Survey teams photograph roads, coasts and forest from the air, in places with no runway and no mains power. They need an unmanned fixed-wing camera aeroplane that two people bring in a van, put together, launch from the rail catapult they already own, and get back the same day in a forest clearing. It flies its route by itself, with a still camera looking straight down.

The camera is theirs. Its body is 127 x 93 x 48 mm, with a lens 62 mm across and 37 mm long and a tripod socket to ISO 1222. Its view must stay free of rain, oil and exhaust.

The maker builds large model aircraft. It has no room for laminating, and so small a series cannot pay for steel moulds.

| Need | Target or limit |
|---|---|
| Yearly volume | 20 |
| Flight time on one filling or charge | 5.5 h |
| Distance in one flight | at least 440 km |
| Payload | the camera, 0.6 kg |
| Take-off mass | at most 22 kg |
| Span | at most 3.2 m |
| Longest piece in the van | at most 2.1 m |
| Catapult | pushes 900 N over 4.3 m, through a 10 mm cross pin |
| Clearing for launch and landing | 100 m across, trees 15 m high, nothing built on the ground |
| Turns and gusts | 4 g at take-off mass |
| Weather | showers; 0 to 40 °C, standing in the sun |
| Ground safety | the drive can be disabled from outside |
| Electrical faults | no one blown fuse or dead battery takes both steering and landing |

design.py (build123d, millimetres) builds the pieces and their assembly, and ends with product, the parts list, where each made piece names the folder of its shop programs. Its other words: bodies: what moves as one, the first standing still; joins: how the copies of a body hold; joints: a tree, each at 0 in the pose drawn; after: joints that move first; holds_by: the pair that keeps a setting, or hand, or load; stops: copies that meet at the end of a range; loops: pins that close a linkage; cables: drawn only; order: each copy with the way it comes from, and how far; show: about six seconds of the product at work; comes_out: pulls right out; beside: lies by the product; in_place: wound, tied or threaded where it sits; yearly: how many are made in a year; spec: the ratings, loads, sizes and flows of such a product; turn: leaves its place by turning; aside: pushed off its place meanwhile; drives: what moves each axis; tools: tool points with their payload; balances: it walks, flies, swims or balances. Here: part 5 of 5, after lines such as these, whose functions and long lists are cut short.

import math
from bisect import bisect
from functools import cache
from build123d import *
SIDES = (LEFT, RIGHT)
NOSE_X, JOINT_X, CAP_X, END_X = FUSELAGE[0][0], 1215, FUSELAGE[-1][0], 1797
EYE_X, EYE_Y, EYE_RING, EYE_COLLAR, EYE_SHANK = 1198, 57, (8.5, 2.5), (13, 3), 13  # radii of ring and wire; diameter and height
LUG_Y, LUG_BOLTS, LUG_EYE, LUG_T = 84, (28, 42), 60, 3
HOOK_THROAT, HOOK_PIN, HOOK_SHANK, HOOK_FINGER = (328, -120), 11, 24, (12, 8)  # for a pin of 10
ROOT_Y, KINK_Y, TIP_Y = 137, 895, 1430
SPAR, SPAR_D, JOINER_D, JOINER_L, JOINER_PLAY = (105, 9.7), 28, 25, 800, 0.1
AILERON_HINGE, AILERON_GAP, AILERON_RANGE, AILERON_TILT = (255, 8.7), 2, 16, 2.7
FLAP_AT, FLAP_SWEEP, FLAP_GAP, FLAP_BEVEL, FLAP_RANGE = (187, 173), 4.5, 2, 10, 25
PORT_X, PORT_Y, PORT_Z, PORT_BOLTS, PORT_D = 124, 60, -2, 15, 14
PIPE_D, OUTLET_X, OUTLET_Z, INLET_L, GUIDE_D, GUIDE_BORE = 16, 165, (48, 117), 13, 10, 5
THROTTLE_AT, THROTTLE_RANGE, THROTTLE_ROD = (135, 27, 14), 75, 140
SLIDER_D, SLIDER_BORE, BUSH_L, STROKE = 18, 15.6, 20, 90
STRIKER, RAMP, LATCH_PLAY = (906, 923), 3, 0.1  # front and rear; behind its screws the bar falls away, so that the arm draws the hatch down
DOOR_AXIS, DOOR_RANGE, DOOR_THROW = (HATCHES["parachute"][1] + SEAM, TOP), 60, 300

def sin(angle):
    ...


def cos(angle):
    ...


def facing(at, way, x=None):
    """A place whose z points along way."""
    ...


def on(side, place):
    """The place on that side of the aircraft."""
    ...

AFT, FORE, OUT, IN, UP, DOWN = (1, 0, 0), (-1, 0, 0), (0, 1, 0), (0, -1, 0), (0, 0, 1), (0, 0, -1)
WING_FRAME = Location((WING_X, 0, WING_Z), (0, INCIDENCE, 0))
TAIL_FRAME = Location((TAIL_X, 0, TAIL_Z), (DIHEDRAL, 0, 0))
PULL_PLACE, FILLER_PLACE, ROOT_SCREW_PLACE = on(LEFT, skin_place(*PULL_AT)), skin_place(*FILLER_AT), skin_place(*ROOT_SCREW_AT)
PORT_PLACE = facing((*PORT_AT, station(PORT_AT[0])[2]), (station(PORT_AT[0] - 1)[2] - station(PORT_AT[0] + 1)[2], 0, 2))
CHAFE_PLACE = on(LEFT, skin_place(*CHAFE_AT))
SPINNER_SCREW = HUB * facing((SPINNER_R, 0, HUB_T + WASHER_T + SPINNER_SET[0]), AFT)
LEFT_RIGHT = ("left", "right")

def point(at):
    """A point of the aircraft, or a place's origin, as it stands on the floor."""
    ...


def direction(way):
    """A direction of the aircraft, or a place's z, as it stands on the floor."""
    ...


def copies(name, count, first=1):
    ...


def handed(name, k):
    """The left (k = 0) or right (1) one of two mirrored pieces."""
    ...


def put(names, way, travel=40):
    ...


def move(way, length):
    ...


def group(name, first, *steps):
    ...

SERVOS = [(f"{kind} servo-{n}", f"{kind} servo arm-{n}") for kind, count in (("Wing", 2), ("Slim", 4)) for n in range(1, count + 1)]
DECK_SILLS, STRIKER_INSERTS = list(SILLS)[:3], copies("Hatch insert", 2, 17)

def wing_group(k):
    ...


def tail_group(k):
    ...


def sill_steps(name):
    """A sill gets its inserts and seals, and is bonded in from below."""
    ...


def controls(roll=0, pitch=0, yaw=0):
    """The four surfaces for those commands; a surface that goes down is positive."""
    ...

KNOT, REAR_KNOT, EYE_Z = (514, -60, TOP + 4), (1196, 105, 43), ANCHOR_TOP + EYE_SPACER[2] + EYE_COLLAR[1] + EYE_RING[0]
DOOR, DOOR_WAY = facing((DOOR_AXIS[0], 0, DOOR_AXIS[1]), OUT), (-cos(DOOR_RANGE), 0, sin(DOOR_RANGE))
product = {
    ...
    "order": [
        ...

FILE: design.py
        group("boom top", "Boom top-1", *sill_steps("Avionics sill-1"), put(copies("Bay cleat", 2), DOWN, 80), put(copies("Hatch nut", 2), DOWN, 12), put("Chafe pad-1", CHAFE_PLACE), put("Port cap-1", PORT_PLACE, 15)),
        put("@boom top", UP, 80), put("Tail cap-1", AFT),
        *(put(handed("Tail stub", k), on(side, TAIL_FRAME * facing((0, 0, 0), OUT)), 60) for k, side in enumerate(SIDES)),
        *(step for k, side in enumerate(SIDES) for step in (tail_group(k), put(f"@{LEFT_RIGHT[k]} tail", on(side, TAIL_FRAME * facing((0, 0, 0), OUT)), 150),
                                                            put(f"Tail screw-{k + 1}", on(side, TAIL_FRAME), 20))),
        *(step for k, side in enumerate(SIDES) for step in (wing_group(k), put(f"@{LEFT_RIGHT[k]} wing", (0, side, 0), 300), put(f"Wing screw-{k + 1}", WING_FRAME, 25))),
        put("Parachute-1", UP, 120),
        group("striker", "Striker-1", put(STRIKER_INSERTS, UP, 10)),
        group("parachute hatch", "Parachute hatch-1", put(["Hatch tongue-1", "Pilot chute-1"], DOWN), put("@striker", DOWN), put(copies("Striker screw", 2), UP, 12)),
        # The tongue is hooked under the deck and the hatch swung down; the latch is turned open meanwhile, not pushed aside
        {**put("@parachute hatch", DOOR_WAY, 60), "turn": {"at": point(DOOR), "axis": direction(DOOR), "angle": DOOR_RANGE}, "aside": {SERVOS[5][1]: move(AFT, STRIKER[1] - STRIKER[0] + 3)}},
        put(["Nose hatch-1", "Tank hatch-1", "Service hatch-1", "Avionics hatch-1"], UP), put(copies("Hatch screw", 16), UP, 15), put(copies("Bay screw", 2), UP, 15),
        put("Propeller-1", FORE, 60), put("Propeller washer-1", FORE), put(copies("Hub washer", 4), FORE, 10), put(copies("Hub bolt", 4), FORE),
        put("Spinner-1", FORE), put("Spinner screw-1", SPINNER_SCREW, 20), put(copies("Battery plug", 2), PULL_PLACE), {"put": ["Bay cover-1"], "from": [0, -1, 0], "travel": 300},
    ],
    "show": [
        {"move": {**controls(), "throttle": THROTTLE_RANGE, "propeller": 540}, "seconds": 0.8},
        {"move": {**controls(roll=AILERON_RANGE, yaw=12), "propeller": 1620}, "seconds": 0.8, "steady": True},
        {"move": {**controls(roll=-AILERON_RANGE, yaw=-12), "propeller": 2700}, "seconds": 0.8, "steady": True},
        {"move": {**controls(pitch=FLAP_RANGE), "propeller": 3780}, "seconds": 0.8, "steady": True},
        {"move": {**controls(), "throttle": 0, "propeller": 4320}, "seconds": 0.8},
        {"move": {"parachute latch": 90}, "seconds": 0.4},
        {"move": {"parachute hatch.turn": DOOR_RANGE}, "seconds": 0.6},
        {"move": {"parachute hatch.slide": DOOR_THROW}, "seconds": 0.5},
        {"move": {"left leg": STROKE, "right leg": STROKE}, "seconds": 0.3},
        {"move": {"left leg": 0, "right leg": 0}, "seconds": 0.5},
    ],
    "spec": {
        "grams": 13000,
        "size": [None, 2 * TIP_Y, None],
        "volts": 7.4,
        "run_hours": 5.5,
        # The lift of each panel at 4 g with a full tank, at the middle of its area; the catapult's push, to 20 m/s in 4.3 m
        "loads": [*({"on": f"Main spar-{k + 1}", "newtons": 380, "way": direction(UP), "at": point(WING_FRAME * Pos(SPAR[0], side * 675, SPAR[1]))} for k, side in enumerate(SIDES)),
                  {"on": "Launch hook-1", "newtons": 900, "way": direction(FORE), "at": point((HOOK_THROAT[0] - HOOK_PIN / 2, 0, HOOK_THROAT[1]))},
                  # The shares of a front and a rear leg of the bridle in an opening shock of 1500 N
                  {"on": "Bridle lug-1", "newtons": 500, "way": direction((cos(55), 0, sin(55))), "at": point((NOSE_X - LUG_T / 2, -LUG_Y, LUG_EYE + 4))},
                  {"on": "Bridle eye-1", "newtons": 440, "way": direction((-cos(50), 0, sin(50))), "at": point((EYE_X - EYE_RING[0] * cos(50), -EYE_Y, EYE_Z + EYE_RING[0] * sin(50)))}],
        "flows": [{"of": "exhaust gas", "bar": 0.1, "in": point((PORT_X, side * PORT_Y, PORT_Z - 3)), "out": point((OUTLET_X, side * PORT_Y, OUTLET_Z[1] - 3)), "bore": PORT_D - 2} for side in SIDES],
    },
}
